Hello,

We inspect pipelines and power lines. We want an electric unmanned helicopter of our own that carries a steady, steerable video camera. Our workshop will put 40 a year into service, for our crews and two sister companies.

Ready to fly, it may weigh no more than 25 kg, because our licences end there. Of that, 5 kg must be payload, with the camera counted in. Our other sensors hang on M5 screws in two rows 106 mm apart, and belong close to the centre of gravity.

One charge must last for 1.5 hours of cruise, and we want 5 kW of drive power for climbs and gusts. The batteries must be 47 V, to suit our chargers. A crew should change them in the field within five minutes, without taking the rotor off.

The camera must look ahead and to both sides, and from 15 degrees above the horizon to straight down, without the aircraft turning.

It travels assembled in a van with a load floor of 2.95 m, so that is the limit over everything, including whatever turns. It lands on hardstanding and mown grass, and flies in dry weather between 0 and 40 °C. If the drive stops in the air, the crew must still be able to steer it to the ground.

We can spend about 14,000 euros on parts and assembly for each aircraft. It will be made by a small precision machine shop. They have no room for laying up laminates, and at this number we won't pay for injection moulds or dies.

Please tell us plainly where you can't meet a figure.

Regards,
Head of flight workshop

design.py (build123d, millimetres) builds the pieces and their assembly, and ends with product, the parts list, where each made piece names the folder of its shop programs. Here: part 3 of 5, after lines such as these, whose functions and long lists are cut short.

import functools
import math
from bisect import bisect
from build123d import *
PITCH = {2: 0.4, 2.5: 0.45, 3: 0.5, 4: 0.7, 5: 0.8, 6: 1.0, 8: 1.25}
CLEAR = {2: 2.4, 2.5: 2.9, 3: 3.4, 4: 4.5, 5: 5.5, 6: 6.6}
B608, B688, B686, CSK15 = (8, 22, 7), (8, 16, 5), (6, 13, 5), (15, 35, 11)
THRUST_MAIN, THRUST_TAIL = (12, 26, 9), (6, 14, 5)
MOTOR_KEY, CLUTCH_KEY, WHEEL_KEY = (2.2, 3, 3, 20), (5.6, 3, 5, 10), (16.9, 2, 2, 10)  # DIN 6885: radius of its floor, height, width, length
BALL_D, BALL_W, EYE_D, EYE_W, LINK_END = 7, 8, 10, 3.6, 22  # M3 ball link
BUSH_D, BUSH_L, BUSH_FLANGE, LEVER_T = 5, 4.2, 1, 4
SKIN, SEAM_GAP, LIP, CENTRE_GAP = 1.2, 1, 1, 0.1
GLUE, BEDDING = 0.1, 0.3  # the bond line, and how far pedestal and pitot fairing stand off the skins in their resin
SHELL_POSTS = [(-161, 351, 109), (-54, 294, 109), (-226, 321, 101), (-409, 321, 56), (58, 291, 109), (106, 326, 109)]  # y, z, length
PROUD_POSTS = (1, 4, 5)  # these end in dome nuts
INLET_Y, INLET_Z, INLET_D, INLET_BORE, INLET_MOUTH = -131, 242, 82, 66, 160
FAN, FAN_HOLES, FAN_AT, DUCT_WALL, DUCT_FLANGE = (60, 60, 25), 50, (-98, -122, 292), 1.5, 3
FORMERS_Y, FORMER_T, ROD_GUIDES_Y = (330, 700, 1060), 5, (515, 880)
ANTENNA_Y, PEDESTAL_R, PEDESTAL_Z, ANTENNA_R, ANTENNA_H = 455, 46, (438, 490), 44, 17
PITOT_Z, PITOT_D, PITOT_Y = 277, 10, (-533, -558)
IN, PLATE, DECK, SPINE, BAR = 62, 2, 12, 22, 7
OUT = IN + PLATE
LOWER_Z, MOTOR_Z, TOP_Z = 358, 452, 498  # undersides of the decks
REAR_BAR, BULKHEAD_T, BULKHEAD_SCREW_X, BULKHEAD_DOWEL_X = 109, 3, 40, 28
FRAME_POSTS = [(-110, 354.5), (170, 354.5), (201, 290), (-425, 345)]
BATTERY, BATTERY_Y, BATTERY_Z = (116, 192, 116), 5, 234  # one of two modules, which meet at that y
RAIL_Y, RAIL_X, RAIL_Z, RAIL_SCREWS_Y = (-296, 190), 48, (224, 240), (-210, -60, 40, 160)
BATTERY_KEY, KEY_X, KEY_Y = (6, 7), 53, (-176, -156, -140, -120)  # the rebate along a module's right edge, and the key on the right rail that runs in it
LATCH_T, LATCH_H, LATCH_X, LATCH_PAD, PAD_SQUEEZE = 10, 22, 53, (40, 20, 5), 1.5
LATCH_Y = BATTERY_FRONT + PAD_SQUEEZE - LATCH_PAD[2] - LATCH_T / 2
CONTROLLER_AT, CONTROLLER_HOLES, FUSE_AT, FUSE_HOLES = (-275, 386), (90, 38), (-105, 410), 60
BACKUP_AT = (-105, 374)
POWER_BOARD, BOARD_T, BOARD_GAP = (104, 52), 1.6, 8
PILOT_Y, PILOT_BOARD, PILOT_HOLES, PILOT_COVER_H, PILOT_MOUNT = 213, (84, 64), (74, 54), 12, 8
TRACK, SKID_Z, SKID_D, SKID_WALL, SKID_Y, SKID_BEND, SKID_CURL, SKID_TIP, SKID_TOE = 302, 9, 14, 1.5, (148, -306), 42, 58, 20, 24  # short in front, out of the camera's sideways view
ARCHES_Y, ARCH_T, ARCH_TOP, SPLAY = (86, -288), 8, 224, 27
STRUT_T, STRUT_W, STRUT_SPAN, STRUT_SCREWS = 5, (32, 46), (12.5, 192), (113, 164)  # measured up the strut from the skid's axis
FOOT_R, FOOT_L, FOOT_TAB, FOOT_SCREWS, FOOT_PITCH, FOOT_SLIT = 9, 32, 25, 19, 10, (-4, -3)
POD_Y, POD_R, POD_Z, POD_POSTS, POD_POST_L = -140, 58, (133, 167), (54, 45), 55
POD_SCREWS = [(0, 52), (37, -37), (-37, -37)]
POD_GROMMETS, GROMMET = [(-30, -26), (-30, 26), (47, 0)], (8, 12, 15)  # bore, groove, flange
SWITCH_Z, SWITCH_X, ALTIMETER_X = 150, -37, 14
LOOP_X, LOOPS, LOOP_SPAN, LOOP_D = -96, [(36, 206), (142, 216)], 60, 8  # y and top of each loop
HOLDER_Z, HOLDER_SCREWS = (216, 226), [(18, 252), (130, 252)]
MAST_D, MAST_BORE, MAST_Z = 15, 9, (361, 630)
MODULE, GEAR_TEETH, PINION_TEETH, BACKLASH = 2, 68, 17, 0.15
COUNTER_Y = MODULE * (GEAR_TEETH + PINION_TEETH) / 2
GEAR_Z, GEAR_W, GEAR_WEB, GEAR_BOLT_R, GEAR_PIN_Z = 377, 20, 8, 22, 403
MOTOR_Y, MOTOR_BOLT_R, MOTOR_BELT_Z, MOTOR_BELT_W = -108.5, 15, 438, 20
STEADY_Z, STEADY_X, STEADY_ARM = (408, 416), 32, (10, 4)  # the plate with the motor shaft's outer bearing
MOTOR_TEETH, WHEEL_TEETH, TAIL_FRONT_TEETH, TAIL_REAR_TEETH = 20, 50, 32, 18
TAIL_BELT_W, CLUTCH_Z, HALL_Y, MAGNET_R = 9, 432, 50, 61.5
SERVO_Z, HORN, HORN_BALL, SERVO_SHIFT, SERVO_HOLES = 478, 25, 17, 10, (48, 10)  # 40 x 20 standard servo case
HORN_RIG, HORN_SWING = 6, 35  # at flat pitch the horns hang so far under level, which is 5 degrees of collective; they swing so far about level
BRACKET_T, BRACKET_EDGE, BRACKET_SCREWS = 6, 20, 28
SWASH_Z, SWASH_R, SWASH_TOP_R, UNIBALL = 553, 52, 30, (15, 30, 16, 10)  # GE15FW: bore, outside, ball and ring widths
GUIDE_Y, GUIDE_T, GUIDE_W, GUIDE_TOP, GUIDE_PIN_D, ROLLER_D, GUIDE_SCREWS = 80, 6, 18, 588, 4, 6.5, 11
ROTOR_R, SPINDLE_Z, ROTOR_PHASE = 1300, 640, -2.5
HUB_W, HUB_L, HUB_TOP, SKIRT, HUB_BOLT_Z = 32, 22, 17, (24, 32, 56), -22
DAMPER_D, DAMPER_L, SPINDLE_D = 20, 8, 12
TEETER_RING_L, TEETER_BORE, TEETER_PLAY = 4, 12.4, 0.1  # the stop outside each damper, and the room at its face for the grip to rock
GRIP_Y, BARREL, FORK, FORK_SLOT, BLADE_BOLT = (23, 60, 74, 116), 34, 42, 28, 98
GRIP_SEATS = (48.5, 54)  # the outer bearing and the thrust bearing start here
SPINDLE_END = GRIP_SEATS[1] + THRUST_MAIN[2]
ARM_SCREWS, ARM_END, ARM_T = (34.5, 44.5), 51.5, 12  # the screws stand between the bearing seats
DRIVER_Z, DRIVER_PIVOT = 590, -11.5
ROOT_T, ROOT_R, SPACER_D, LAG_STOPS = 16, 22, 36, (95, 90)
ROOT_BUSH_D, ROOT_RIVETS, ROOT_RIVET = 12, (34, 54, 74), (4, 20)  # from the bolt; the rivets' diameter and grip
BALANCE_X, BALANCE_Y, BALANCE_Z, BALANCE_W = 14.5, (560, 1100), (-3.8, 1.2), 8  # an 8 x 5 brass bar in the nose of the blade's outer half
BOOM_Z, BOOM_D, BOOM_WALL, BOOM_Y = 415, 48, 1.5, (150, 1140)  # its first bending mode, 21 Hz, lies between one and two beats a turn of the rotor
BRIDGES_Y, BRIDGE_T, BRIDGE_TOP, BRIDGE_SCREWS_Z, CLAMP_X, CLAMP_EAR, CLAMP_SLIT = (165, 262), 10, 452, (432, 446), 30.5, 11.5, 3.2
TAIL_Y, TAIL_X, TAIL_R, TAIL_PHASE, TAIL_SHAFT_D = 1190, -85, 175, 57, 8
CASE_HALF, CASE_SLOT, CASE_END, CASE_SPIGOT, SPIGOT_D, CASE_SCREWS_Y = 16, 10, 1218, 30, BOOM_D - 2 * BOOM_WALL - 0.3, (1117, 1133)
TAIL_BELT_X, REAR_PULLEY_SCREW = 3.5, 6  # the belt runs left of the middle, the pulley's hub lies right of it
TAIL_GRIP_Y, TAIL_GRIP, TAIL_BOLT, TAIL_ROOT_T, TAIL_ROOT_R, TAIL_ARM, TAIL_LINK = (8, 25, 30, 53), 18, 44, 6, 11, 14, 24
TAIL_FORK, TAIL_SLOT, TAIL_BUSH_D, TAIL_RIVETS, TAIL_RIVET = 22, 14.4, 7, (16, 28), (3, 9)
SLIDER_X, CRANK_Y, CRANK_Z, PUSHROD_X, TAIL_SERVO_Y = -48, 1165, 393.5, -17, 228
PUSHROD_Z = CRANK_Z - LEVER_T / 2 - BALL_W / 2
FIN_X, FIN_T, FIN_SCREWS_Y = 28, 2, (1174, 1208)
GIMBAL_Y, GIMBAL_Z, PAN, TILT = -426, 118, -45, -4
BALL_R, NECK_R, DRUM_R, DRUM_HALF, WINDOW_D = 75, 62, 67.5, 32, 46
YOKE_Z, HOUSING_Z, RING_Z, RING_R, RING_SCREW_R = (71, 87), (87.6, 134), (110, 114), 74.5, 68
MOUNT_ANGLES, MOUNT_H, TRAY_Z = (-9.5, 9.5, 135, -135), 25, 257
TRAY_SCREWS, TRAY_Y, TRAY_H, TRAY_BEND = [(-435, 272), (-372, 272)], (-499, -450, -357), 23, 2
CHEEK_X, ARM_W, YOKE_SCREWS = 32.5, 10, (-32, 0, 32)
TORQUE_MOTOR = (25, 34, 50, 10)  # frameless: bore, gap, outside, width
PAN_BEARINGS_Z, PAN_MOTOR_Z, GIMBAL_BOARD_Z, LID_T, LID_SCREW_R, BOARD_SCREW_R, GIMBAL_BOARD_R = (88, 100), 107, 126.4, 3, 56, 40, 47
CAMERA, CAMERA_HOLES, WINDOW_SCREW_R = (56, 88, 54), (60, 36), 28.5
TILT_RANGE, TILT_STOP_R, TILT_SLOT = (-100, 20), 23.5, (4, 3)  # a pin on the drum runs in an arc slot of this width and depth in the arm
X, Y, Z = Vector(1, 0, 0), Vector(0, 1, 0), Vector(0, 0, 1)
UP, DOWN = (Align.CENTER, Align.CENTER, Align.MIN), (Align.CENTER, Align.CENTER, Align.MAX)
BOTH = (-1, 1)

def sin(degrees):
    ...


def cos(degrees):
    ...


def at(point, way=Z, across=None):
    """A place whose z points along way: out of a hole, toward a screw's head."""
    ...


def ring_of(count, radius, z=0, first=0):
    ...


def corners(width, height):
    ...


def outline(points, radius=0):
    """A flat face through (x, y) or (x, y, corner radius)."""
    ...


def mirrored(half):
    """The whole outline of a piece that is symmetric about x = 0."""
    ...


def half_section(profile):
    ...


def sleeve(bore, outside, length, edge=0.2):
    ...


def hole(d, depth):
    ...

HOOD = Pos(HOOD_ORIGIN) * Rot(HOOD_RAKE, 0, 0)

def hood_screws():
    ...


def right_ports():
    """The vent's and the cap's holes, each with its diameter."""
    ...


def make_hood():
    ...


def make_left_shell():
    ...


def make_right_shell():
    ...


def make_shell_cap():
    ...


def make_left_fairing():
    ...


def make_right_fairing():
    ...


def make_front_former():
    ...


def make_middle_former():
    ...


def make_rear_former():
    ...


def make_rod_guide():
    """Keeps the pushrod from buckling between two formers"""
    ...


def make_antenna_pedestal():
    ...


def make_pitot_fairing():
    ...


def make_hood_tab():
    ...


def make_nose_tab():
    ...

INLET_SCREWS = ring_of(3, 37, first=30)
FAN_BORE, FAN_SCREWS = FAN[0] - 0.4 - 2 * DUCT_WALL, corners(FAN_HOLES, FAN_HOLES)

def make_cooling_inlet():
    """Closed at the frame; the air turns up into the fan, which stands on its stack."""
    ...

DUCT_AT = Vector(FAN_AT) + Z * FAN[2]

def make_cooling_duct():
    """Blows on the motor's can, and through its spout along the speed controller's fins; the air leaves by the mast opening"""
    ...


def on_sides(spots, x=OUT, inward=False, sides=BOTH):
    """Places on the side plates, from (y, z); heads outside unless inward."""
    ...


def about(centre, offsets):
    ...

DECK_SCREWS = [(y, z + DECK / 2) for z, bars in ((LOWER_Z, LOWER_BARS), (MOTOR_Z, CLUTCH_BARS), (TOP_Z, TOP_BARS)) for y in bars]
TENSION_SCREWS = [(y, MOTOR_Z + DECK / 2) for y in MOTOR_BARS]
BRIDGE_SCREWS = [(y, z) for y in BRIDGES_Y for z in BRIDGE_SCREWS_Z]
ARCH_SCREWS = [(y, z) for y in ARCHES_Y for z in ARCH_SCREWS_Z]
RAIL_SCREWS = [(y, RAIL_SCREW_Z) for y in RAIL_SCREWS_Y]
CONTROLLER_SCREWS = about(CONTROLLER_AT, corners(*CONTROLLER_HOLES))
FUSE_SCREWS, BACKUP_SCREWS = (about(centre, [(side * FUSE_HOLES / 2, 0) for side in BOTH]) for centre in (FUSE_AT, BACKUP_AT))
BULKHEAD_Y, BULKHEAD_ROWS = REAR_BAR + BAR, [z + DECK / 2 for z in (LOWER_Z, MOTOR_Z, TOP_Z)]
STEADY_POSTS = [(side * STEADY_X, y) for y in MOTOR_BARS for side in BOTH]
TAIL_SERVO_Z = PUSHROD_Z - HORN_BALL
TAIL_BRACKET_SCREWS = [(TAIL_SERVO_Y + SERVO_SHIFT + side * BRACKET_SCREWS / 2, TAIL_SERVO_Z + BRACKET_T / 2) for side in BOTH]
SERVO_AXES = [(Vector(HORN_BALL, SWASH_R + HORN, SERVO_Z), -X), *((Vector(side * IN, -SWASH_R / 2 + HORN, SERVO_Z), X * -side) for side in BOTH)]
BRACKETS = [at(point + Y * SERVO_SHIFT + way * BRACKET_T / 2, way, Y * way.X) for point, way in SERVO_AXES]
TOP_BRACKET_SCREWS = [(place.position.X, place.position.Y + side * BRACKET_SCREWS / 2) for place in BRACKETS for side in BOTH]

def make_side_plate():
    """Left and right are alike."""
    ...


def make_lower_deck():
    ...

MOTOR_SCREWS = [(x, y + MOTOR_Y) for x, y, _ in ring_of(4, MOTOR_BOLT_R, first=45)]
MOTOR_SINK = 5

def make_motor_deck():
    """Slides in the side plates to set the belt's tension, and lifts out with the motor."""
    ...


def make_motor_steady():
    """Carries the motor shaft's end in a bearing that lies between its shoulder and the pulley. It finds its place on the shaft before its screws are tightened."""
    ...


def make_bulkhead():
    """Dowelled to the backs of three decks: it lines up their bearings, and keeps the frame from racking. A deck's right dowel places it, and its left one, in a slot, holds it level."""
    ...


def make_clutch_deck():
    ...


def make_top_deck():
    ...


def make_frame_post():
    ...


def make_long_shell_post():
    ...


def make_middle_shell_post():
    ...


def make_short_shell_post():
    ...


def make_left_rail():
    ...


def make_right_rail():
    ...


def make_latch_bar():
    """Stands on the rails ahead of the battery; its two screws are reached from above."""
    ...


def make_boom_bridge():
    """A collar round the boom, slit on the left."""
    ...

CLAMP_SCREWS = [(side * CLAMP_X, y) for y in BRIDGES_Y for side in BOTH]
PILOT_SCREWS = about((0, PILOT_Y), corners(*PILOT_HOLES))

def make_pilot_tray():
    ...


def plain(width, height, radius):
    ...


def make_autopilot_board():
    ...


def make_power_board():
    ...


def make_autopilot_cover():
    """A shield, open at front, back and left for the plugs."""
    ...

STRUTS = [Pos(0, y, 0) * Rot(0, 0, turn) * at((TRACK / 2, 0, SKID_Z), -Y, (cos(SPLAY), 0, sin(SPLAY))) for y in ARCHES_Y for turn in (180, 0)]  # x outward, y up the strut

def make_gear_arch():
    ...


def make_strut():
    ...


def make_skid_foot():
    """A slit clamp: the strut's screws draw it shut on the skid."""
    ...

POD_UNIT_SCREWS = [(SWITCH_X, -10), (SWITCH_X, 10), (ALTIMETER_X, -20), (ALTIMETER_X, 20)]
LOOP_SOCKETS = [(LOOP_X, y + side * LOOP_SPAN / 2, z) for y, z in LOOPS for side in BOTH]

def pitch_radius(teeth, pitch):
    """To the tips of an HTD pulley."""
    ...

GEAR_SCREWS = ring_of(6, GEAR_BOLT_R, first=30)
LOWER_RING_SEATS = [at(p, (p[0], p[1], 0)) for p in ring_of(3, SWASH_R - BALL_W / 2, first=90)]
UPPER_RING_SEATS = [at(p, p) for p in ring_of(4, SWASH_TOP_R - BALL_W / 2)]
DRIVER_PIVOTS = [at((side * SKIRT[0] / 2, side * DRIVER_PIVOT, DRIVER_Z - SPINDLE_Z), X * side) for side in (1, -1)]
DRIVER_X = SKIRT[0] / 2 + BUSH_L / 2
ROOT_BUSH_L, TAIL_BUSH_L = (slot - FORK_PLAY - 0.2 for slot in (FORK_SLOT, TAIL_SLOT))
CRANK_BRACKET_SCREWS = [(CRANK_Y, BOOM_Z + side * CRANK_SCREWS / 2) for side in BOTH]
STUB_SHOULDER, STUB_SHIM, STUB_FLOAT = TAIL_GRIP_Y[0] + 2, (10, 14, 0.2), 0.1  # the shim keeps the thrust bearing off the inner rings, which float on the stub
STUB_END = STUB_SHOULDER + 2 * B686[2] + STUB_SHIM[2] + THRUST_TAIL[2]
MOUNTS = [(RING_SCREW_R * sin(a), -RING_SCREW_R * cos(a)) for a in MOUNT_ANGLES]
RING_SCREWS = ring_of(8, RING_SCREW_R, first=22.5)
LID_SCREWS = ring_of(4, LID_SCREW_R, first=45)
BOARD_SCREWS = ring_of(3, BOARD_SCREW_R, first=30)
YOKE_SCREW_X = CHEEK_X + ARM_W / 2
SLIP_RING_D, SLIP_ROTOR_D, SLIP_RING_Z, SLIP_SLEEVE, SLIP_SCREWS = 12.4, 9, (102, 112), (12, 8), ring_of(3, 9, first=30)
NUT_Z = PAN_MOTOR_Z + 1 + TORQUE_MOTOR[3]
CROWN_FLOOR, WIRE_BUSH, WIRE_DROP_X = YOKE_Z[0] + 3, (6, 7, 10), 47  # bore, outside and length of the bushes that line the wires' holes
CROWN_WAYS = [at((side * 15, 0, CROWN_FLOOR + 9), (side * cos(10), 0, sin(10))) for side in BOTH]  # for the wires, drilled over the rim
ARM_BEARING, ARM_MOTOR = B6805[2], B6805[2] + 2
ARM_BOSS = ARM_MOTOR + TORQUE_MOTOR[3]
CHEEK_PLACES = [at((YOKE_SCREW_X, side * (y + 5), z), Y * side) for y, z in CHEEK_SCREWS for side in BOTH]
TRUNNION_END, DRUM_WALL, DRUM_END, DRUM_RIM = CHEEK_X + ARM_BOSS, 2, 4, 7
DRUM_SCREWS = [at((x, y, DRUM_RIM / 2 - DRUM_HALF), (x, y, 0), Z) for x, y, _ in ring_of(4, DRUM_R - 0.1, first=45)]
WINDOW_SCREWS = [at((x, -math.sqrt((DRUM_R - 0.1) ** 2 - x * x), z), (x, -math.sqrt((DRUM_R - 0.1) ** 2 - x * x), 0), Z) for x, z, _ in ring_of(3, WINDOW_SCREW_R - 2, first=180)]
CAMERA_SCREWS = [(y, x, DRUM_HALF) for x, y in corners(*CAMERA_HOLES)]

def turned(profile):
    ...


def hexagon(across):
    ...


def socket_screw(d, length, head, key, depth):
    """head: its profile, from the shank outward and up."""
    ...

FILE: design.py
@functools.cache
def standard(name):
    """A screw, nut, washer, rivet or pin by its standard's name."""
    kind, size = name.split()
    d, length = (*map(float, size.lstrip("M").split("x")), 0)[:2]
    r = d / 2
    if kind == "ISO4762":
        across, key = {2: (3.8, 1.5), 2.5: (4.5, 2), 3: (5.5, 2.5), 4: (7, 3), 5: (8.5, 4), 8: (13, 6)}[d]
        return socket_screw(d, length, [(r, 0), (across / 2, 0), (across / 2, d, 0.09 * d)], key, 0.55 * d)
    if kind == "ISO7380":
        across, high, key = {2.5: (4.7, 1.4, 1.5), 3: (5.7, 1.65, 2), 4: (7.6, 2.2, 2.5)}[d]
        return socket_screw(d, length, [(r, 0), (across / 2, 0), (across / 2, 0.15 * high), (0.41 * across, 0.58 * high), (0.21 * across, high)], key, 0.6 * high)
    if kind == "ISO10642":
        return socket_screw(d, length, [(r, -0.62 * d), (1.12 * d, 0)], 0.65 * d, 0.44 * d)
    if kind == "ISO4026":
        return socket_screw(d, length, [(r, 0)], r, r)
    if kind == "TAPPING":
        return turned([(0, -length), (0.3, -length), (r, 0.8 * d - length), (r, 0), (0.95 * d, 0), (0.95 * d, 0.83 * d, 0.33 * d), (0, 0.83 * d)])
    if kind == "ROD":
        return turned([(0, -length), (r, -length, 0.3), (r, 0, 0.3), (0, 0)])
    if kind in ("ISO2338", "MAGNET"):
        return turned([(0, 0), (r, 0, 0.2), (r, length, 0.2), (0, length)])
    if kind == "RIVET":
        head = [(r, 0), (0.875 * d, 0), (0.7 * d, 0.35 * d), (0.35 * d, 0.55 * d), (0, 0.6 * d)]
        return turned([(x, -length - z) for x, z in reversed(head)] + head)
    if kind == "INSERT":
        return turned([(r, -length), (r + 0.5, -length), (r + 0.5, 0), (r, 0)])
    if kind == "ISO7089":
        return turned(sleeve(*{3: (3.2, 7, 0.5), 4: (4.3, 9, 0.8), 8: (8.4, 16, 1.6)}[d], 0.05))
    across, high = {3: (5.5, 4), 4: (7, 5), 5: (8, 6.2), 6: (10, 7)}[d]
    with BuildPart() as nut:
        if kind == "DIN1587":
            extrude(hexagon(across), 0.8 * d)
            Cylinder(3.3, 4.7, align=UP)
            with Locations((0, 0, 4.7)):
                Sphere(3.3)
        else:
            extrude(hexagon(across), 0.76 * high)
            Cylinder(0.44 * across, high, align=UP)
        Cylinder(r, 1.2 * d if kind == "DIN1587" else high, align=UP, mode=Mode.SUBTRACT)
    return nut.part


def inner_ring(size):
    bore, outside, width = size
    return turned(sleeve(bore, bore + 0.32 * (outside - bore), width, 0.05))


def outer_ring(size):
    bore, outside, width = size
    return turned(sleeve(bore + 0.35 * (outside - bore), outside, width, 0.3))


def thrust_seat(size):
    """The housing washer with the ball cage."""
    bore, outside, width = size
    return turned([(bore / 2 + 0.2, 0), (outside / 2, 0, 0.2), (outside / 2, 0.7 * width), (bore / 2 + 0.2, 0.7 * width)])


def thrust_washer(size):
    bore, outside, width = size
    return turned([(bore / 2, 0.7 * width), (outside / 2 - 0.2, 0.7 * width), (outside / 2 - 0.2, width, 0.2), (bore / 2, width)])


def ball(d, width, bore, neck=0):
    with BuildPart() as piece:
        Sphere(d / 2)
        if neck:
            Cylinder(neck / 2, width)
        Cylinder(d, width, mode=Mode.INTERSECT)
        Cylinder(bore / 2, width, mode=Mode.SUBTRACT)
    return piece.part


def race(d, outside, width):
    with BuildPart() as piece:
        Cylinder(outside / 2, width)
        Sphere(d / 2 + 0.02, mode=Mode.SUBTRACT)
    return piece.part


def link_end():
    with BuildPart() as end:
        add(race(BALL_D, EYE_D, EYE_W))
        with Locations((7, 0, 0)):
            Box(6, 5, EYE_W)
        with Locations(at((LINK_END, 0, 0), X)):
            Cylinder(3, LINK_END - 8.5, align=DOWN)
            hole(3, LINK_END - 10)
    return end.part


def spacer(across, length, d, stud=0):
    """Hexagonal, tapped at z = 0; its other end is tapped too, or has a stud."""
    with BuildPart() as piece:
        extrude(hexagon(across), length)
        Cylinder(d / 2, length + stud, align=UP)
        Cylinder(d / 2, min(length - 1, 10) if stud else length, align=UP, mode=Mode.SUBTRACT)
    return piece.part


def rubber_mount(across, length, d, stud):
    """A stud below z = 0, and a tapped top."""
    depth = min(length - 2, 8)
    return turned([(0, -stud), (d / 2, -stud, 0.3), (d / 2, 0), (across / 2, 0), (across / 2, length), (d / 2, length), (d / 2, length - depth), (0, length - depth)])


def key(size):
    """A square-ended parallel key along z, on the +x side of its shaft."""
    floor, height, width, length = size
    with BuildPart() as piece:
        with Locations((floor + height / 2, 0)):
            Box(height, width, length)
    return piece.part


def keyway(size, low, high, room=0.1):
    """Cuts the way for a key, with room over its back."""
    floor, height, width, _ = size
    add(Pos(floor, -width / 2, low) * Solid.make_box(height + room, width, high - low), mode=Mode.SUBTRACT)


CLIP_HEIGHT = 8.5


def cable_clip():
    """Sticks on z = 0; the cable runs along x."""
    with BuildPart() as clip:
        Box(12, 12, 1.5, align=UP)
        Box(6, 3, CLIP_HEIGHT, align=UP)
        with Locations(at((0, 0, CLIP_HEIGHT), X)):
            Cylinder(5.2, 6)
            Cylinder(4, 6, mode=Mode.SUBTRACT)
        with Locations((0, 0, CLIP_HEIGHT)):
            Box(6, 1, 6, align=UP, mode=Mode.SUBTRACT)
    return clip.part


def latch_pad():
    with BuildPart() as pad:
        Box(*LATCH_PAD, align=UP)
    return pad.part


def grommet():
    bore, groove, flange = (d / 2 for d in GROMMET)
    return turned([(bore, -1.5, 0.5), (flange, -1.5, 1), (flange, 0), (groove, 0), (groove, PLATE), (flange, PLATE), (flange, PLATE + 1.5, 1), (bore, PLATE + 1.5, 0.5)])


def female(d, start, end):
    return {"male": False, "d": d, "pitch": PITCH[d], "from": list(start), "to": list(end)}


def male(d, start, end):
    return {**female(d, start, end), "male": True}


# ---------------------------------------------------------------- bought units

def pulley(teeth, pitch, profile, span, screw=None):
    """HTD; span: the heights between which it has teeth; screw: the height of its set screw."""
    with BuildPart() as piece:
        revolve(half_section(profile), Axis.Z)
        with BuildSketch(Plane.XY.offset(span[0])):
            with PolarLocations(pitch_radius(teeth, pitch) - 0.1 * pitch, teeth):
                Circle(0.31 * pitch)
        extrude(amount=span[1] - span[0], mode=Mode.SUBTRACT)
        if screw is not None:
            with Locations(at((20, 0, screw), X)):
                hole(4, 20)
    return piece.part


def flanged(tip, half):
    return [(tip + 2.4, -half - 1), (tip + 2.4, -half), (tip, -half), (tip, half), (tip + 2.4, half), (tip + 2.4, half + 1)]


MOTOR_R, WHEEL_R, FRONT_R, REAR_R = pitch_radius(MOTOR_TEETH, 5), pitch_radius(WHEEL_TEETH, 5), pitch_radius(TAIL_FRONT_TEETH, 3), pitch_radius(TAIL_REAR_TEETH, 3)
MOTOR_SHAFT_END, MOTOR_PULLEY_SCREW, MOTOR_BASE_Z, MOTOR_H = -20, -16, MOTOR_Z + DECK, 64
MOTOR_KEY_Z = MOTOR_BELT_Z + MOTOR_SHAFT_END + 2 + MOTOR_KEY[3] / 2


def motor_pulley():
    half = MOTOR_BELT_W / 2 + 1
    with BuildPart() as piece:
        add(Rot(0, 0, 180) * pulley(MOTOR_TEETH, 5, [(4, MOTOR_SHAFT_END), (10, MOTOR_SHAFT_END), (10, -half - 1), *flanged(MOTOR_R, half), (4, half + 1)], (-half, half), MOTOR_PULLEY_SCREW))
        keyway(MOTOR_KEY, MOTOR_SHAFT_END, half + 1)
    return piece.part


def clutch_pulley():
    half, bore, seat_top = MOTOR_BELT_W / 2 + 1, CSK15[1] / 2 - 0.01, CLUTCH_Z + CSK15[2] - MOTOR_BELT_Z
    with BuildPart() as piece:
        add(pulley(WHEEL_TEETH, 5, [(bore, -half), (WHEEL_R, -half), (WHEEL_R, half), (34, half), (34, -5), (22, -5), (22, seat_top + 2), (15, seat_top + 2), (15, seat_top),
                                    (bore, seat_top)], (-half, half)))
        keyway(WHEEL_KEY, -half, seat_top)
    return piece.part


def freewheel():
    """Keyed inside and outside."""
    with BuildPart() as piece:
        revolve(half_section(sleeve(*CSK15, 0.3)), Axis.Z)
        keyway(CLUTCH_KEY, 0, CSK15[2])
        keyway(WHEEL_KEY, 0, CSK15[2])
    return piece.part


def front_pulley():
    top = CLUTCH_Z - BOOM_Z
    return pulley(TAIL_FRONT_TEETH, 3, [(8.5, -6), *flanged(FRONT_R, 5), (12.5, 6), (12.5, top - 1), (10, top - 1), (10, top), (8.5, top)], (-5, 5), 10)


def rear_pulley():
    return pulley(TAIL_REAR_TEETH, 3, [(4, -6), *flanged(REAR_R, 5), (8, 6), (8, 13, 0.3), (4, 13)], (-5, 5), TAIL_BELT_X + REAR_PULLEY_SCREW)


def motor_belt():
    """Drawn without its teeth"""
    def loop(grow):
        lean = math.degrees(math.asin((WHEEL_R - MOTOR_R) / (COUNTER_Y - MOTOR_Y)))
        ends = [[Vector(r * cos(a), y + r * sin(a)) for a in angles] for r, y, angles in
                ((WHEEL_R + grow, COUNTER_Y, (-lean, 90, 180 + lean)), (MOTOR_R + grow, MOTOR_Y, (180 + lean, 270, -lean)))]
        return Face(Wire([Edge.make_three_point_arc(*ends[0]), Edge.make_line(ends[0][2], ends[1][0]), Edge.make_three_point_arc(*ends[1]), Edge.make_line(ends[1][2], ends[0][0])]))
    with BuildPart() as belt:
        extrude(loop(1.8), MOTOR_BELT_W / 2, both=True)
        extrude(loop(0.02), MOTOR_BELT_W / 2, both=True, mode=Mode.SUBTRACT)
    return belt.part


def tail_belt():
    """It makes a quarter twist in the boom. Drawn without its teeth"""
    thick, steps = 1.2, 6

    def section(share, turn):
        r = FRONT_R + (REAR_R - FRONT_R) * share + 0.02 + thick / 2
        return Pos(TAIL_BELT_X * share, COUNTER_Y + (TAIL_Y - COUNTER_Y) * share, 0) * Rot(0, turn - 90 * share, 0) * Pos(r, 0, 0) * (Plane.XZ * plain(thick, TAIL_BELT_W, 0))
    with BuildPart() as belt:
        revolve(section(0, 0), Axis((0, COUNTER_Y, 0), -Z), 180)
        revolve(section(1, 0), Axis((0, TAIL_Y, 0), -X), 180)
        for turn in (0, 180):
            loft([section(k / steps, turn) for k in range(steps + 1)])
    return belt.part


def motor_stator():
    with BuildPart() as stator:
        revolve(half_section([(4.1, 0), (29, 0, 0.5), (29, 7), (26, 7), (26, MOTOR_H - 8), (4.1, MOTOR_H - 8)]), Axis.Z)
        with Locations((-30, 0, 0)):
            Box(10, 22, 7, align=UP)
        with Locations(*[at(p, -Z) for p in ring_of(4, MOTOR_BOLT_R, first=45)]):
            hole(4, 7)
    return stator.part


def motor_rotor():
    end = STEADY_Z[0] - MOTOR_BASE_Z
    with BuildPart() as rotor:
        revolve(half_section([(0, end), (4, end, 0.4), (4, MOTOR_H - 7.95), (8, MOTOR_H - 7.95), (8, MOTOR_H - 4), (26.4, MOTOR_H - 4), (26.4, 8), (31.5, 8), (31.5, MOTOR_H, 4), (0, MOTOR_H)]), Axis.Z)
        with Locations(*ring_of(6, 18, MOTOR_H)):
            hole(12, 4)
        with Locations((-4, 0, MOTOR_BELT_Z + MOTOR_SHAFT_END - MOTOR_BASE_Z)):
            Box(1, 8, 8, align=UP, mode=Mode.SUBTRACT)
        keyway(MOTOR_KEY, *(MOTOR_KEY_Z - MOTOR_BASE_Z + side * MOTOR_KEY[3] / 2 for side in BOTH))
    return rotor.part


LUG_T, HORN_Z = 2.5, (10, 13)


def servo_case():
    with BuildPart() as case:
        with Locations((SERVO_SHIFT, 0, 7.5)):
            Box(40, 20, 38, align=DOWN)
        fillet(case.edges().filter_by(Axis.Z), 1.5)
        with Locations((SERVO_SHIFT, 0, 0)):
            Box(55, 18, LUG_T, align=DOWN)
        with Locations(*about((SERVO_SHIFT, 0), corners(*SERVO_HOLES))):
            hole(3.2, LUG_T)
        with Locations((0, 0, 7.5)):
            hole(6.05, 8)
    return case.part


def servo_horn():
    with BuildPart() as horn:
        Cylinder(3, HORN_Z[0], align=UP)
        with BuildSketch(Plane.XY.offset(HORN_Z[0])):
            Circle(6)
            with Locations((-HORN / 2, 0)):
                SlotCenterToCenter(HORN, 7)
            with Locations((-HORN, 0)):
                Circle(1.5, mode=Mode.SUBTRACT)
        extrude(amount=HORN_Z[1] - HORN_Z[0])
    return horn.part


def boxed(size, holes=(), d=3, sockets=()):
    """A unit that stands on z = 0, with tapped holes underneath and sockets of (centre, size)."""
    with BuildPart() as unit:
        extrude(plain(size[0], size[1], 3), size[2])
        for centre, block in sockets:
            with Locations(centre):
                Box(*block)
        for x, y in holes:
            with Locations(at((x, y, 0), -Z)):
                hole(d, 8)
    return unit.part


def underneath(holes, d):
    return [female(d, (x, y, 0), (x, y, 8)) for x, y in holes]


CONTROLLER, FUSE, BACKUP, RADIO, ALTIMETER, SWITCH = (100, 50, 18), (76, 26, 18), (76, 26, 24), (76, 44, 14), (44, 56, 24), (26, 32, 30)
FUSE_FEET, ALTIMETER_FEET, SWITCH_FEET = [(side * FUSE_HOLES / 2, 0) for side in BOTH], [(0, y) for _, y in POD_UNIT_SCREWS[2:]], [(0, y) for _, y in POD_UNIT_SCREWS[:2]]
SWITCH_AXIS, SWITCH_NOSE = POD_Z[1] - SWITCH_Z, -35


BATTERY_POLES, POLE_Z = (-30, -10), 96

def battery():
    """The shrouded plugs in front take the leads, or enter the sockets in the back of the next module. It is drawn out by the handle in its front, and lifted by that on top."""
    with BuildPart() as module:
        add(boxed(BATTERY, sockets=[((x, -BATTERY[1] / 2 - 4, POLE_Z), (14, 10, 14)) for x in BATTERY_POLES]))
        with Locations(*[(x, BATTERY[1] / 2, POLE_Z) for x in BATTERY_POLES]):
            Box(14.4, 19, 14.4, mode=Mode.SUBTRACT)
        with Locations((0, 0, BATTERY[2])):
            Box(80, 70, 18, align=DOWN, mode=Mode.SUBTRACT)
            Box(80, 16, 4, align=DOWN)
        with Locations(at((0, -BATTERY[1] / 2, 48), -Y)):
            Box(80, 60, 24, align=DOWN, mode=Mode.SUBTRACT)
            Box(80, 14, 5, align=DOWN)
        with Locations((-BATTERY[0] / 2, 0, 0)):
            Box(2 * BATTERY_KEY[0], BATTERY[1], BATTERY_KEY[1], align=UP, mode=Mode.SUBTRACT)
    return module.part


def speed_controller():
    with BuildPart() as unit:
        add(boxed(CONTROLLER, corners(*CONTROLLER_HOLES)))
        with Locations((0, 0, CONTROLLER[2])):
            with GridLocations(0, 6, 1, 8):
                Box(88, 1.6, 9, align=UP)
    return unit.part


def fan():
    """Its frame, and the hub on two spokes; the impeller is left out"""
    with BuildPart() as unit:
        extrude(plain(*FAN[:2], 3), FAN[2])
        with Locations((0, 0, FAN[2])):
            hole(FAN_BORE, FAN[2])
            Cylinder(14, FAN[2], align=DOWN)
            Box(FAN[0] - 2, 3, 3, align=DOWN)
            with Locations(*FAN_SCREWS):
                hole(CLEAR[3], FAN[2])
    return unit.part


def switch_body():
    with BuildPart() as body:
        add(boxed(SWITCH, SWITCH_FEET, sockets=[((7, 0, 24), (12, 62, 4))]))
        with Locations(at((SWITCH_NOSE, 0, SWITCH_AXIS), -X)):
            Cylinder(10, -SWITCH_NOSE - 10, align=DOWN)
            hole(10.05, 15)
    return body.part


def switch_handle():
    """Along z from the switch's nose."""
    with BuildPart() as handle:
        with Locations((0, 0, -15)):
            Cylinder(5, 25, align=UP)
        with BuildSketch(Plane.YZ):
            add(outline(mirrored([(7, 6, 2), (25, 11, 3), (25, 22, 5), (9, 26, 20)])))
        extrude(amount=8, both=True)
    return handle.part


SOCKET_L, PLUG_D, PLUG_L = 30, 6, 14


def arming_loop():
    with BuildPart() as loop:
        with BuildSketch():
            with Locations((0, LOOP_SPAN / 2)):
                Circle(LOOP_D / 2)
        revolve(axis=Axis((0, 0, 0), -X), revolution_arc=180)
        with Locations(*[(0, side * LOOP_SPAN / 2, 0) for side in BOTH]):
            Cylinder(PLUG_D / 2, PLUG_L, align=UP)
    return loop.part


def antenna():
    with BuildPart() as dome:
        Cylinder(ANTENNA_R, ANTENNA_H, align=UP)
        fillet(dome.edges().sort_by(Axis.Z)[-1], 11)
    return dome.part


def hall_sensor():
    with BuildPart() as sensor:
        with Locations((0, 5, 0)):
            Box(10, 20, 2, align=UP)
        with Locations((0, MAGNET_R - HALL_Y, 0)):
            Box(10, 7, 5, align=UP)
        with Locations((0, 0, 2)):
            hole(3.2, 2)
    return sensor.part


def torque_rotor():
    bore, gap, _, width = TORQUE_MOTOR
    return turned([(bore / 2, -1), (14.2, -1), (14.2, 0), (gap / 2 - 0.3, 0), (gap / 2 - 0.3, width), (bore / 2, width)])


def slip_ring_body():
    top, low = HOUSING_Z[1] + LID_T, SLIP_RING_Z[1]
    with BuildPart() as body:
        revolve(half_section([(2.02, low), (SLIP_RING_D / 2, low), (SLIP_RING_D / 2, top), (12, top), (12, top + 2), (0, top + 2), (0, low + 10), (2.02, low + 10)]), Axis.Z)
        with Locations(*[(x, y, top + 2) for x, y, _ in SLIP_SCREWS]):
            hole(CLEAR[2], 2)
    return body.part


def slip_ring_rotor():
    low, top = SLIP_RING_Z
    return turned([(0, low), (SLIP_ROTOR_D / 2, low), (SLIP_ROTOR_D / 2, top - 0.05), (2, top - 0.05), (2, top + 9.9), (0, top + 9.9)])


CAMERA_FEET, GYRO, GYRO_Y = [p[:2] for p in CAMERA_SCREWS], (14, 14, 2.5), 20


def camera():
    """Stands on the drum's end wall."""
    with BuildPart() as block:
        add(boxed(CAMERA, CAMERA_FEET, sockets=[((0, 0, CAMERA[2]), (10, 10, 2))]))
        with Locations(at((0, -51, DRUM_HALF - DRUM_END), -Y)):
            Cylinder(20, 8, align=DOWN)
            hole(34, 1)
    return block.part


# ---------------------------------------------------------------- where the pieces sit

HALF_TURNS = [Rot(0, 0, 0), Rot(0, 0, 180)]
MAST = Rot(0, 0, ROTOR_PHASE)
GEAR = MAST * Pos(0, 0, GEAR_Z)
COUNTER = Pos(0, COUNTER_Y, 0) * Rot(0, 0, 90 - ROTOR_PHASE * GEAR_TEETH / PINION_TEETH)
MOTOR = Pos(0, MOTOR_Y, 0)
SWASH = Pos(0, 0, SWASH_Z)
HEAD = MAST * Pos(0, 0, SPINDLE_Z)
GRIPS = [HEAD * turn for turn in HALF_TURNS]
BLADES = [grip * Pos(0, BLADE_BOLT, 0) for grip in GRIPS]
TAIL = at((0, TAIL_Y, BOOM_Z), -X, (0, -cos(TAIL_PHASE), sin(TAIL_PHASE)))
TAIL_GRIPS = [TAIL * Pos(0, 0, -TAIL_X) * turn for turn in HALF_TURNS]
TAIL_BLADES = [grip * Pos(0, TAIL_BOLT, 0) * Rot(0, 180, 0) for grip in TAIL_GRIPS]
TAIL_PIVOTS = [grip * at((TAIL_ARM, TAIL_GRIP_Y[0], -drop), -Y) for grip in TAIL_GRIPS for drop in (0, TAIL_LINK)]
CRANK_PIVOT = at((SLIDER_X, CRANK_Y, CRANK_Z + BUSH_L / 2), -Z)
PIVOTS = [HEAD * place for place in DRIVER_PIVOTS] + TAIL_PIVOTS + [CRANK_PIVOT]
SERVOS = [at(point, way, Y) for point, way in SERVO_AXES] + [at((PUSHROD_X - HORN, TAIL_SERVO_Y, TAIL_SERVO_Z), Z, Y)]
HORNS = [servo * Rot(0, 0, HORN_RIG * way.X) for servo, (_, way) in zip(SERVOS, SERVO_AXES)] + [SERVOS[3] * Rot(0, 0, 90)]
OUTWARD = Pos(0, 0, BALL_W / 2)
LINKS = [*((horn * Pos(-HORN, 0, HORN_BALL), SWASH * place * OUTWARD) for horn, place in zip(HORNS, LOWER_RING_SEATS)),
         (HORNS[3] * Pos(-HORN, 0, HORN_BALL), at((PUSHROD_X, CRANK_Y, PUSHROD_Z), -Z)),
         *((MAST * SWASH * place * OUTWARD, grip * at((SWASH_TOP_R, 0, 0), -Y)) for place, grip in zip(UPPER_RING_SEATS[::2], GRIPS))]  # the balls at both ends
LINK_BALLS = [place for link in LINKS for place in link]
PIVOT_BALLS = [MAST * SWASH * place * OUTWARD for place in UPPER_RING_SEATS[1::2]] + [at((SLIDER_X, TAIL_Y, CRANK_Z), -Z)]
POD = Pos(0, POD_Y, POD_Z[1])
POD_CORNERS = corners(2 * POD_POSTS[0], 2 * POD_POSTS[1])
PILOT_Z = BRIDGE_TOP + PLATE + PILOT_MOUNT
GIMBAL = Pos(0, GIMBAL_Y, GIMBAL_Z)
YOKE = GIMBAL * Rot(0, 0, PAN)
YOKE_ARMS = [YOKE * turn * at((CHEEK_X, 0, 0), X) for turn in HALF_TURNS]
CAMERA_DRUM = YOKE * Rot(-TILT, 0, 0) * at((0, 0, 0), X, -Z)
CAMERA_FOOT = CAMERA_DRUM * at((0, 0, DRUM_HALF - DRUM_END), -Z, -X)
CABLE_CLIPS = [(-1, -208, 290, Z), *((-1, y, 442, Y) for y in (-60, 52)),
               *((1, y, z, Y) for z, along in ((440, (-60, 52)), (410, (52, 165)), (338, (-215, -50)), (275, (-90, 50))) for y in along)]  # side, y, z and the cable's way
SHELL_FLOORS = [at((side * (OUT + length + SKIN), y, z), X * side) for side in BOTH for y, z, length in SHELL_POSTS]
PROUD_FLOORS = [place for k, place in enumerate(SHELL_FLOORS) if k % len(SHELL_POSTS) in PROUD_POSTS]


def way_of(place):
    return Plane(place).z_dir


def lifted(places, by):
    return [place * Pos(0, 0, by) for place in places]


def rod_between(link, length):
    start, end = (place.position for place in link)
    return at((start + end) / 2, end - start) * Pos(0, 0, length / 2)


def along_blade(grips, y):
    return [grip * at((0, y, 0), Y) for grip in grips]


def on_roots(blades, root_t):
    return [place * at((0, 0, side * (root_t / 2 + GLUE)), Z * side, X * side) for place in blades for side in BOTH]


def posts_of(length):
    return on_sides([post[:2] for post in SHELL_POSTS if post[2] == length])


def copy_places():
    """Where each copy of a repeated piece sits."""
    tabs = lifted(hood_screws(), -SKIN - GLUE)
    decks = [Pos(0, 0, MAST_Z[0]), Pos(0, COUNTER_Y, MAST_Z[0]), Pos(0, COUNTER_Y, MOTOR_Z), Pos(0, 0, TOP_Z)]
    grip_bearings = [grip * at((0, y, 0), Y) for grip in GRIPS for y in (GRIP_Y[0], GRIP_SEATS[0])]
    tail_bearings = [at((side * (CASE_HALF - B688[2]), TAIL_Y, BOOM_Z), X * side) for side in BOTH]
    stub_bearings = [grip * at((0, STUB_SHOULDER + k * B686[2], 0), Y) for grip in TAIL_GRIPS for k in (0, 1)]
    gimbal_bearings = [GIMBAL * Pos(0, 0, z) for z in PAN_BEARINGS_Z] + lifted(YOKE_ARMS, 1)
    main_thrust, tail_thrust = along_blade(GRIPS, GRIP_SEATS[1]), along_blade(TAIL_GRIPS, STUB_END - THRUST_TAIL[2])
    motors = [GIMBAL * Pos(0, 0, PAN_MOTOR_Z + 1), YOKE_ARMS[0] * Pos(0, 0, ARM_MOTOR)]
    return {
        "Side plate": [at((-OUT, 0, 0), X), at((IN, 0, 0), X)],
        "Frame post": on_sides(FRAME_POSTS, IN, inward=True, sides=[-1]),
        "Long shell post": posts_of(SHELL_POSTS[0][2]), "Middle shell post": posts_of(SHELL_POSTS[2][2]), "Short shell post": posts_of(SHELL_POSTS[3][2]),
        "Hood tab": tabs[:-1], "Nose tab": tabs[-1:],
        "Battery": [Pos(0, BATTERY_Y + side * BATTERY[1] / 2, BATTERY_Z) for side in BOTH],
        "Cable clip": [at((side * OUT, y, z), X * side, along) for side, y, z, along in CABLE_CLIPS],
        "Rod guide": [Pos(0, y, BOOM_Z) for y in ROD_GUIDES_Y],
        "Boom bridge": [at((0, y, BOOM_Z), -Y) for y in BRIDGES_Y],
        "Gear arch": [at((0, y, 0), -Y) for y in ARCHES_Y],
        "Strut": [place * at((0, 0, 0), X, -Z) for place in STRUTS], "Skid foot": STRUTS,
        "Skid": [Pos(side * TRACK / 2, 0, SKID_Z) * Rot(0, -side * SKID_TOE, 0) for side in BOTH],
        "Pod spacer": [POD * Pos(x, y, PLATE) for x, y in POD_CORNERS], "Grommet": [POD * Pos(x, y) for x, y in POD_GROMMETS],
        "Loop socket": [Pos(p) for p in LOOP_SOCKETS], "Arming loop": [Pos(LOOP_X, y, z) for y, z in LOOPS],
        "Board spacer": on_sides(CONTROLLER_SCREWS, sides=[1]),
        "Autopilot mount": [Pos(x, y, BRIDGE_TOP + PLATE) for x, y in PILOT_SCREWS],
        "Deck bearing inner": decks, "Deck bearing outer": decks,
        "Servo": SERVOS, "Servo horn": HORNS, "Servo bracket": BRACKETS + [SERVOS[3] * Pos(SERVO_SHIFT, 0, BRACKET_T / 2)],
        "Link ball": LINK_BALLS,
        "Link end": [at(here.position, way_of(here), there.position - here.position) for link in LINKS for here, there in (link, link[::-1])],
        "Pivot ball": PIVOT_BALLS, "Pivot race": PIVOT_BALLS, "Pivot bush": PIVOTS,
        "Driver arm": [HEAD * turn * at((DRIVER_X, DRIVER_PIVOT, DRIVER_Z - SPINDLE_Z), X) for turn in HALF_TURNS],
        "Driver link": [MAST * turn * at((0, SWASH_TOP_R, SWASH_Z), -Y) for turn in HALF_TURNS],
        "Damper": along_blade(GRIPS, HUB_L - TEETER_RING_L - DAMPER_L), "Teeter ring": along_blade(GRIPS, HUB_L - TEETER_RING_L), "Grip shim": along_blade(GRIPS, HUB_L),
        "Blade grip": GRIPS, "Pitch arm": GRIPS, "Main blade": BLADES, "Root bush": lifted(BLADES, -ROOT_BUSH_L / 2),
        "Balance bar": [place * Pos(BALANCE_X, sum(BALANCE_Y) / 2, sum(BALANCE_Z) / 2) for place in BLADES],
        "Blade spacer": on_roots(BLADES, ROOT_T), "Steady post": [Pos(x, y, STEADY_Z[1]) for x, y in STEADY_POSTS],
        "Grip bearing inner": grip_bearings, "Grip bearing outer": grip_bearings, "Thrust seat": main_thrust, "Thrust washer": main_thrust,
        "Tail bearing inner": tail_bearings, "Tail bearing outer": tail_bearings, "Stub bearing inner": stub_bearings, "Stub bearing outer": stub_bearings,
        "Tail thrust seat": tail_thrust, "Tail thrust washer": tail_thrust, "Tail grip": TAIL_GRIPS,
        "Tail blade": TAIL_BLADES, "Tail blade spacer": on_roots(TAIL_BLADES, TAIL_ROOT_T), "Tail root bush": lifted(TAIL_BLADES, -TAIL_BUSH_L / 2),
        "Stub shim": along_blade(TAIL_GRIPS, STUB_SHOULDER + 2 * B686[2]),
        "Tail link": [grip * at((TAIL_ARM, TAIL_GRIP_Y[0] - BUSH_L / 2, 0), Y, -Z) for grip in TAIL_GRIPS],
        "Fin spacer": [at((CASE_HALF, y, BOOM_Z), X) for y in FIN_SCREWS_Y],
        "Gimbal mount": [GIMBAL * Pos(x, y, RING_Z[1]) for x, y in MOUNTS],
        "Gimbal board spacer": [GIMBAL * Pos(x, y, GIMBAL_BOARD_Z + BOARD_T) for x, y, _ in BOARD_SCREWS],
        "Gimbal bearing inner": gimbal_bearings, "Gimbal bearing outer": gimbal_bearings, "Gimbal stator": motors, "Gimbal rotor": motors,
        "Encoder magnet": [GIMBAL * Pos(0, 0, NUT_Z + 4.5), YOKE_ARMS[1] * Pos(0, 0, ARM_BOSS)],
        "Wire bush": lifted([YOKE * place for place in CROWN_WAYS], -WIRE_BUSH[2] - 1) + [YOKE * Pos(side * WIRE_DROP_X, 0, CROWN_FLOOR - WIRE_BUSH[2]) for side in BOTH],
        "Yoke arm": YOKE_ARMS, "Cheek cover": [YOKE * turn for turn in HALF_TURNS]}


def fastener_places():
    """Each fastener's standard, and where its copies sit. Threads in metal that have no lock nut take medium threadlocker, except those of hood and latch."""
    frame_screw, flat_head = "ISO7380 M4x10", MOTOR_Z + MOTOR_SINK
    cross_bolts = [MAST * Pos(0, 0, z) for z in (GEAR_PIN_Z, SPINDLE_Z + HUB_BOLT_Z)]
    return {
        "Deck screw": (frame_screw, on_sides(DECK_SCREWS)),
        "Tension screw": (frame_screw, on_sides(TENSION_SCREWS)),
        "Bridge screw": (frame_screw, on_sides(BRIDGE_SCREWS)),
        "Arch screw": (frame_screw, on_sides(ARCH_SCREWS)),
        "Rail screw": (frame_screw, on_sides(RAIL_SCREWS)),
        "Latch screw": ("ISO4762 M5x30", [Pos(side * LATCH_X, LATCH_Y, BATTERY_Z + LATCH_H) for side in BOTH]),
        "Post screw": (frame_screw, on_sides(FRAME_POSTS[:-1])),
        "Nose post screw": (frame_screw, on_sides(FRAME_POSTS[-1:])),
        "Shell post screw": (frame_screw, on_sides([post[:2] for post in SHELL_POSTS], IN, inward=True)),
        "Shell screw": (frame_screw, [place for place in SHELL_FLOORS if place not in PROUD_FLOORS]),
        "Shell stud": ("ROD M4x15", lifted(PROUD_FLOORS, 4)),
        "Dome nut": ("DIN1587 M4", PROUD_FLOORS),
        "Hood insert": ("INSERT M3x4", lifted(hood_screws(), -SKIN - GLUE)),
        "Hood screw": ("ISO7380 M3x5", hood_screws()),
        "Inlet screw": ("TAPPING 2.9x9.5", on_sides(about((INLET_Y, INLET_Z), [p[:2] for p in INLET_SCREWS]), IN, inward=True, sides=[-1])),
        "Holder screw": ("TAPPING 2.9x9.5", on_sides(HOLDER_SCREWS, IN, inward=True, sides=[-1])),
        "Fan screw": ("TAPPING 2.9x38", [Pos(DUCT_AT) * Pos(x, y, DUCT_FLANGE) for x, y in FAN_SCREWS]),
        "Backup screw": ("ISO7380 M4x8", on_sides(BACKUP_SCREWS, IN, inward=True, sides=[1])),
        "Bulkhead dowel": ("ISO2338 3x10", [at((side * BULKHEAD_DOWEL_X, BULKHEAD_Y + BULKHEAD_T - 10, z), Y) for z in BULKHEAD_ROWS for side in BOTH]),
        "Bulkhead screw": (frame_screw, [at((side * BULKHEAD_SCREW_X, BULKHEAD_Y + BULKHEAD_T, z), Y) for z in BULKHEAD_ROWS for side in BOTH]),
        "Steady screw": (frame_screw, [at((x, y, STEADY_Z[1] - STEADY_ARM[1]), -Z) for x, y in STEADY_POSTS]),
        "Controller screw": ("ISO7380 M3x8", on_sides(CONTROLLER_SCREWS, IN, inward=True, sides=[-1])),
        "Unit screw": ("ISO7380 M4x8", on_sides(FUSE_SCREWS, IN, inward=True)),
        "Board screw": ("ISO7380 M3x5", on_sides(CONTROLLER_SCREWS, IN, inward=True, sides=[1]) + on_sides(CONTROLLER_SCREWS, OUT + BOARD_GAP + BOARD_T, sides=[1])),
        "Clamp screw": ("ISO4762 M4x50", [Pos(x, y, BRIDGE_TOP + PLATE) for x, y in CLAMP_SCREWS if x > 0]),
        "Pilot tray screw": (frame_screw, [Pos(x, y, BRIDGE_TOP + PLATE) for x, y in CLAMP_SCREWS if x < 0]),
        "Autopilot nut": ("ISO10511 M3", [at((x, y, BRIDGE_TOP), -Z) for x, y in PILOT_SCREWS]),
        "Autopilot screw": ("ISO7380 M3x18", [Pos(x, y, PILOT_Z + BOARD_T + PILOT_COVER_H) for x, y in PILOT_SCREWS]),
        "Strut screw": ("ISO7380 M4x12", [STRUTS[k] * at((STRUT_T, up, 0), X) for k in (0, 2, 1, 3) for up in STRUT_SCREWS]),
        "Foot screw": ("ISO7380 M3x14", [STRUTS[k] * at((STRUT_T, FOOT_SCREWS, j * FOOT_PITCH), X) for k in (0, 2, 1, 3) for j in (-1, 0, 1)]),
        "Pod screw": ("ISO7380 M4x8", [POD * at((x, y, 0), -Z) for x, y in POD_CORNERS]),
        "Pod unit screw": ("ISO7380 M3x8", [POD * Pos(x, y, PLATE) for x, y in POD_UNIT_SCREWS]),
        "Pod cover screw": ("TAPPING 2.9x9.5", [POD * Pos(x, y, PLATE) for x, y in POD_SCREWS]),
        "Motor screw": ("ISO4762 M4x12", [at((x, y, flat_head), -Z) for x, y in MOTOR_SCREWS]),
        "Pulley set screw": ("ISO4026 M4x5", [MOTOR * at((-8.5, 0, MOTOR_BELT_Z + MOTOR_PULLEY_SCREW), -X), COUNTER * at((12.5, 0, BOOM_Z + 10), X),
                                              TAIL * at((8, 0, REAR_PULLEY_SCREW), X)]),
        "Gear washer": ("ISO7089 M4", [GEAR * Pos(x, y, GEAR_WEB) for x, y, _ in GEAR_SCREWS]),
        "Gear screw": ("ISO4762 M4x14", [GEAR * Pos(x, y, GEAR_WEB + 0.8) for x, y, _ in GEAR_SCREWS]),
        "Gear magnet": ("MAGNET 4x2", [GEAR * at((0, -MAGNET_R, 2), -Z)]),
        "Sensor screw": ("ISO7380 M3x8", [Pos(0, HALL_Y, LOWER_Z + DECK + 2)]),
        "Cross bolt": ("ISO4762 M5x35", [place * at((SKIRT[0] / 2, 0, 0), X) for place in cross_bolts]),
        "Cross nut": ("ISO7040 M5", [place * at((-SKIRT[0] / 2, 0, 0), -X) for place in cross_bolts]),
        "Servo screw": ("ISO4762 M3x8", [servo * at((SERVO_SHIFT + x, y, -LUG_T), -Z) for servo in SERVOS for x, y in corners(*SERVO_HOLES)]),
        "Bracket screw": ("ISO4762 M3x20", [Pos(x, y, TOP_Z + DECK) for x, y in TOP_BRACKET_SCREWS]),
        "Tail servo screw": ("ISO7380 M3x10", on_sides(TAIL_BRACKET_SCREWS, sides=[-1])),
        "Guide screw": ("ISO4762 M3x20", [at((side * GUIDE_SCREWS / 2, GUIDE_Y, TOP_Z), -Z) for side in BOTH]),
        "Horn screw": ("ISO7380 M3x12", lifted([link[0] for link in LINKS[:4]] + [LINKS[3][1]], BALL_W / 2)),
        "Swash screw": ("ISO7380 M3x14", lifted([link[1] for link in LINKS[1:3]], BALL_W / 2)),
        "Ring screw": ("ISO7380 M3x14", lifted([link[0] for link in LINKS[4:]] + PIVOT_BALLS[:2], BALL_W / 2)),
        "Arm ball screw": ("ISO7380 M3x14", lifted([link[1] for link in LINKS[4:]], BALL_W / 2)),
        "Slider screw": ("ISO7380 M3x14", lifted(PIVOT_BALLS[2:], BALL_W / 2)),
        "Swash rod": ("ROD M3x50", [rod_between(link, 50) for link in LINKS[:3]]),
        "Pitch rod": ("ROD M3x65", [rod_between(link, 65) for link in LINKS[4:]]),
        "Pivot screw": ("ISO7380 M3x10", lifted(PIVOTS, BUSH_L + BUSH_FLANGE)),
        "Driver pin": ("ISO2338 3x14", [HEAD * turn * at((DRIVER_X - 7, SWASH_TOP_R, DRIVER_Z - SPINDLE_Z), X) for turn in HALF_TURNS]),
        "Arm screw": ("ISO10642 M4x14", [grip * at((BARREL / 2 + 6, y, 0), X) for grip in GRIPS for y in ARM_SCREWS]),
        "Spindle washer": ("ISO7089 M8", along_blade(GRIPS, SPINDLE_END)),
        "Spindle bolt": ("ISO4762 M8x16", along_blade(GRIPS, SPINDLE_END + 1.6)),
        "Blade bolt": ("ISO10642 M6x50", lifted(BLADES, FORK / 2)),
        "Blade nut": ("ISO7040 M6", [place * at((0, 0, -FORK / 2), -Z) for place in BLADES]),
        "Root rivet": ("RIVET {}x{}".format(*ROOT_RIVET), [place * Pos(0, y, ROOT_RIVET[1] / 2) for place in BLADES for y in ROOT_RIVETS]),
        "Tail root rivet": ("RIVET {}x{}".format(*TAIL_RIVET), [place * Pos(0, y, TAIL_RIVET[1] / 2) for place in TAIL_BLADES for y in TAIL_RIVETS]),
        "Case screw": ("ISO7380 M3x5", [at((0, y, BOOM_Z + side * BOOM_D / 2), Z * side) for side in BOTH for y in CASE_SCREWS_Y]),
        "Shaft washer": ("ISO7089 M4", [TAIL * at((0, 0, -CASE_HALF), -Z)]),
        "Shaft screw": ("ISO7380 M4x6", [TAIL * at((0, 0, -CASE_HALF - 0.8), -Z)]),
        "Hub set screw": ("ISO4026 M4x5", [grip * at((8, 0, 0), X) for grip in TAIL_GRIPS]),
        "Stub washer": ("ISO7089 M4", along_blade(TAIL_GRIPS, STUB_END)),
        "Stub screw": ("ISO4762 M4x8", along_blade(TAIL_GRIPS, STUB_END + 0.8)),
        "Tail blade bolt": ("ISO4762 M4x30", [grip * Pos(0, TAIL_BOLT, TAIL_FORK / 2) for grip in TAIL_GRIPS]),
        "Tail blade nut": ("ISO10511 M4", [grip * at((0, TAIL_BOLT, -TAIL_FORK / 2), -Z) for grip in TAIL_GRIPS]),
        "Crank bracket screw": ("ISO4762 M3x10", on_sides(CRANK_BRACKET_SCREWS, CASE_HALF + 5, sides=[-1])),
        "Fin screw": ("ISO7380 M3x20", [at((FIN_X + FIN_T, y, BOOM_Z), X) for y in FIN_SCREWS_Y]),
        "Tray screw": (frame_screw, on_sides(TRAY_SCREWS)),
        "Tray nut": ("ISO10511 M4", on_sides(TRAY_SCREWS, IN - PLATE, inward=True)),
        "Mount screw": ("ISO7380 M4x8", [Pos(x, y + GIMBAL_Y, TRAY_Z + PLATE) for x, y in MOUNTS]),
        "Gimbal ring screw": ("ISO4762 M3x8", [GIMBAL * at((x, y, RING_Z[0]), -Z) for x, y, _ in RING_SCREWS]),
        "Lid screw": ("ISO10642 M3x8", [GIMBAL * Pos(x, y, HOUSING_Z[1] + LID_T) for x, y, _ in LID_SCREWS]),
        "Slip ring screw": ("ISO4762 M2x5", [GIMBAL * Pos(x, y, HOUSING_Z[1] + LID_T + 2) for x, y, _ in SLIP_SCREWS]),
        "Tilt stop pin": ("ISO2338 3x6", [CAMERA_DRUM * Pos(-TILT_STOP_R, 0, DRUM_HALF - 3.5)]),
        "Gimbal board screw": ("ISO7380 M3x5", [GIMBAL * at((x, y, GIMBAL_BOARD_Z), -Z) for x, y, _ in BOARD_SCREWS]),
        "Yoke screw": ("ISO4762 M3x8", [YOKE * Pos(side * YOKE_SCREW_X, y, CROWN_FLOOR) for side in BOTH for y in YOKE_SCREWS]),
        "Cheek screw": ("ISO7380 M2.5x10", [YOKE * turn * place for turn in HALF_TURNS for place in CHEEK_PLACES]),
        "Drum screw": ("ISO10642 M2x6", [CAMERA_DRUM * place for place in DRUM_SCREWS]),
        "Window screw": ("ISO10642 M2x6", [CAMERA_DRUM * place for place in WINDOW_SCREWS]),
        "Camera screw": ("ISO10642 M3x8", [CAMERA_DRUM * Pos(p) for p in CAMERA_SCREWS])}


if __name__ == "__main__":
    PLACES, FASTENERS = copy_places(), fastener_places()
    assembly = Compound(children=[
        HOOD * make_hood(),  # Hood-1
        Pos() * make_left_shell(),  # Left shell-1
        Pos() * make_right_shell(),  # Right shell-1
        right_ports()[1][0] * Pos(0, 0, -GLUE) * make_shell_cap(),  # Shell cap-1
        Pos() * make_left_fairing(),  # Left fairing-1
        Pos() * make_right_fairing(),  # Right fairing-1
        Pos(0, FORMERS_Y[0], BOOM_Z) * make_front_former(),  # Front former-1
        Pos(0, FORMERS_Y[1], BOOM_Z) * make_middle_former(),  # Middle former-1
        Pos(0, FORMERS_Y[2], BOOM_Z) * make_rear_former(),  # Rear former-1
        *[place * make_rod_guide() for place in PLACES["Rod guide"]],  # Rod guide
        Pos(0, ANTENNA_Y, PEDESTAL_Z[1]) * make_antenna_pedestal(),  # Antenna pedestal-1
        Pos(0, ANTENNA_Y, PEDESTAL_Z[1]) * antenna(),  # Antenna-1
        Pos(0, PITOT_Y[0], PITOT_Z) * make_pitot_fairing(),  # Pitot fairing-1
        at((0, PITOT_Y[0], PITOT_Z), -Y) * turned(sleeve(3, PITOT_D, PITOT_Y[0] - PITOT_Y[1], 1)),  # Pitot probe-1
        *[place * make_hood_tab() for place in PLACES["Hood tab"]],  # Hood tab
        *[place * make_nose_tab() for place in PLACES["Nose tab"]],  # Nose tab
        at((-OUT, INLET_Y, INLET_Z), -X, -Y) * make_cooling_inlet(),  # Cooling inlet-1
        Pos(FAN_AT) * fan(),  # Fan-1
        Pos(DUCT_AT) * make_cooling_duct(),  # Cooling duct-1
        *[place * make_side_plate() for place in PLACES["Side plate"]],  # Side plate
        Pos(0, 0, LOWER_Z) * make_lower_deck(),  # Lower deck-1
        Pos(0, 0, MOTOR_Z) * make_motor_deck(),  # Motor deck-1
        Pos(0, 0, MOTOR_Z) * make_clutch_deck(),  # Clutch deck-1
        Pos(0, 0, TOP_Z) * make_top_deck(),  # Top deck-1
        at((0, BULKHEAD_Y + BULKHEAD_T, 0), -Y) * make_bulkhead(),  # Bulkhead-1
        *[place * spacer(7, MOTOR_Z - STEADY_Z[1], 4, 8) for place in PLACES["Steady post"]],  # Steady post
        MOTOR * Pos(0, 0, STEADY_Z[0]) * make_motor_steady(),  # Motor steady-1
        MOTOR * Pos(0, 0, STEADY_Z[1] - B608[2]) * inner_ring(B608),  # Steady bearing inner-1
        MOTOR * Pos(0, 0, STEADY_Z[1] - B608[2]) * outer_ring(B608),  # Steady bearing outer-1
        *[place * make_frame_post() for place in PLACES["Frame post"]],  # Frame post

        *[place * make_long_shell_post() for place in PLACES["Long shell post"]],  # Long shell post
        *[place * make_middle_shell_post() for place in PLACES["Middle shell post"]],  # Middle shell post
        *[place * make_short_shell_post() for place in PLACES["Short shell post"]],  # Short shell post
        Pos(0, 0, RAIL_Z[0]) * make_left_rail(),  # Left rail-1
        Pos(0, 0, RAIL_Z[0]) * make_right_rail(),  # Right rail-1
        at((0, LATCH_Y, BATTERY_Z + LATCH_H / 2), -Y) * make_latch_bar(),  # Latch bar-1
        at((0, LATCH_Y + LATCH_T / 2, BATTERY_Z + LATCH_H / 2), Y) * latch_pad(),  # Latch pad-1
        *[place * battery() for place in PLACES["Battery"]],  # Battery
        *[place * make_boom_bridge() for place in PLACES["Boom bridge"]],  # Boom bridge
        Pos(0, 0, BRIDGE_TOP) * make_pilot_tray(),  # Pilot tray-1
        *[place * rubber_mount(8, PILOT_MOUNT, 3, 6) for place in PLACES["Autopilot mount"]],  # Autopilot mount
        Pos(0, PILOT_Y, PILOT_Z) * make_autopilot_board(),  # Autopilot board-1
        Pos(0, PILOT_Y, PILOT_Z + BOARD_T) * make_autopilot_cover(),  # Autopilot cover-1
        *[place * spacer(5.5, BOARD_GAP, 3) for place in PLACES["Board spacer"]],  # Board spacer
        at((OUT + BOARD_GAP, *CONTROLLER_AT), X) * make_power_board(),  # Power board-1
        at((-OUT, *CONTROLLER_AT), -X) * speed_controller(),  # Speed controller-1
        at((-OUT, *FUSE_AT), -X) * boxed(FUSE, FUSE_FEET, 4),  # Fuse-1
        at((OUT, *FUSE_AT), X) * boxed(RADIO, FUSE_FEET, 4),  # Radio-1
        at((OUT, *BACKUP_AT), X) * boxed(BACKUP, FUSE_FEET, 4),  # Backup supply-1
        *[place * cable_clip() for place in PLACES["Cable clip"]],  # Cable clip
        *[place * make_gear_arch() for place in PLACES["Gear arch"]],  # Gear arch
        *[place * make_strut() for place in PLACES["Strut"]],  # Strut
        *[place * make_skid_foot() for place in PLACES["Skid foot"]],  # Skid foot
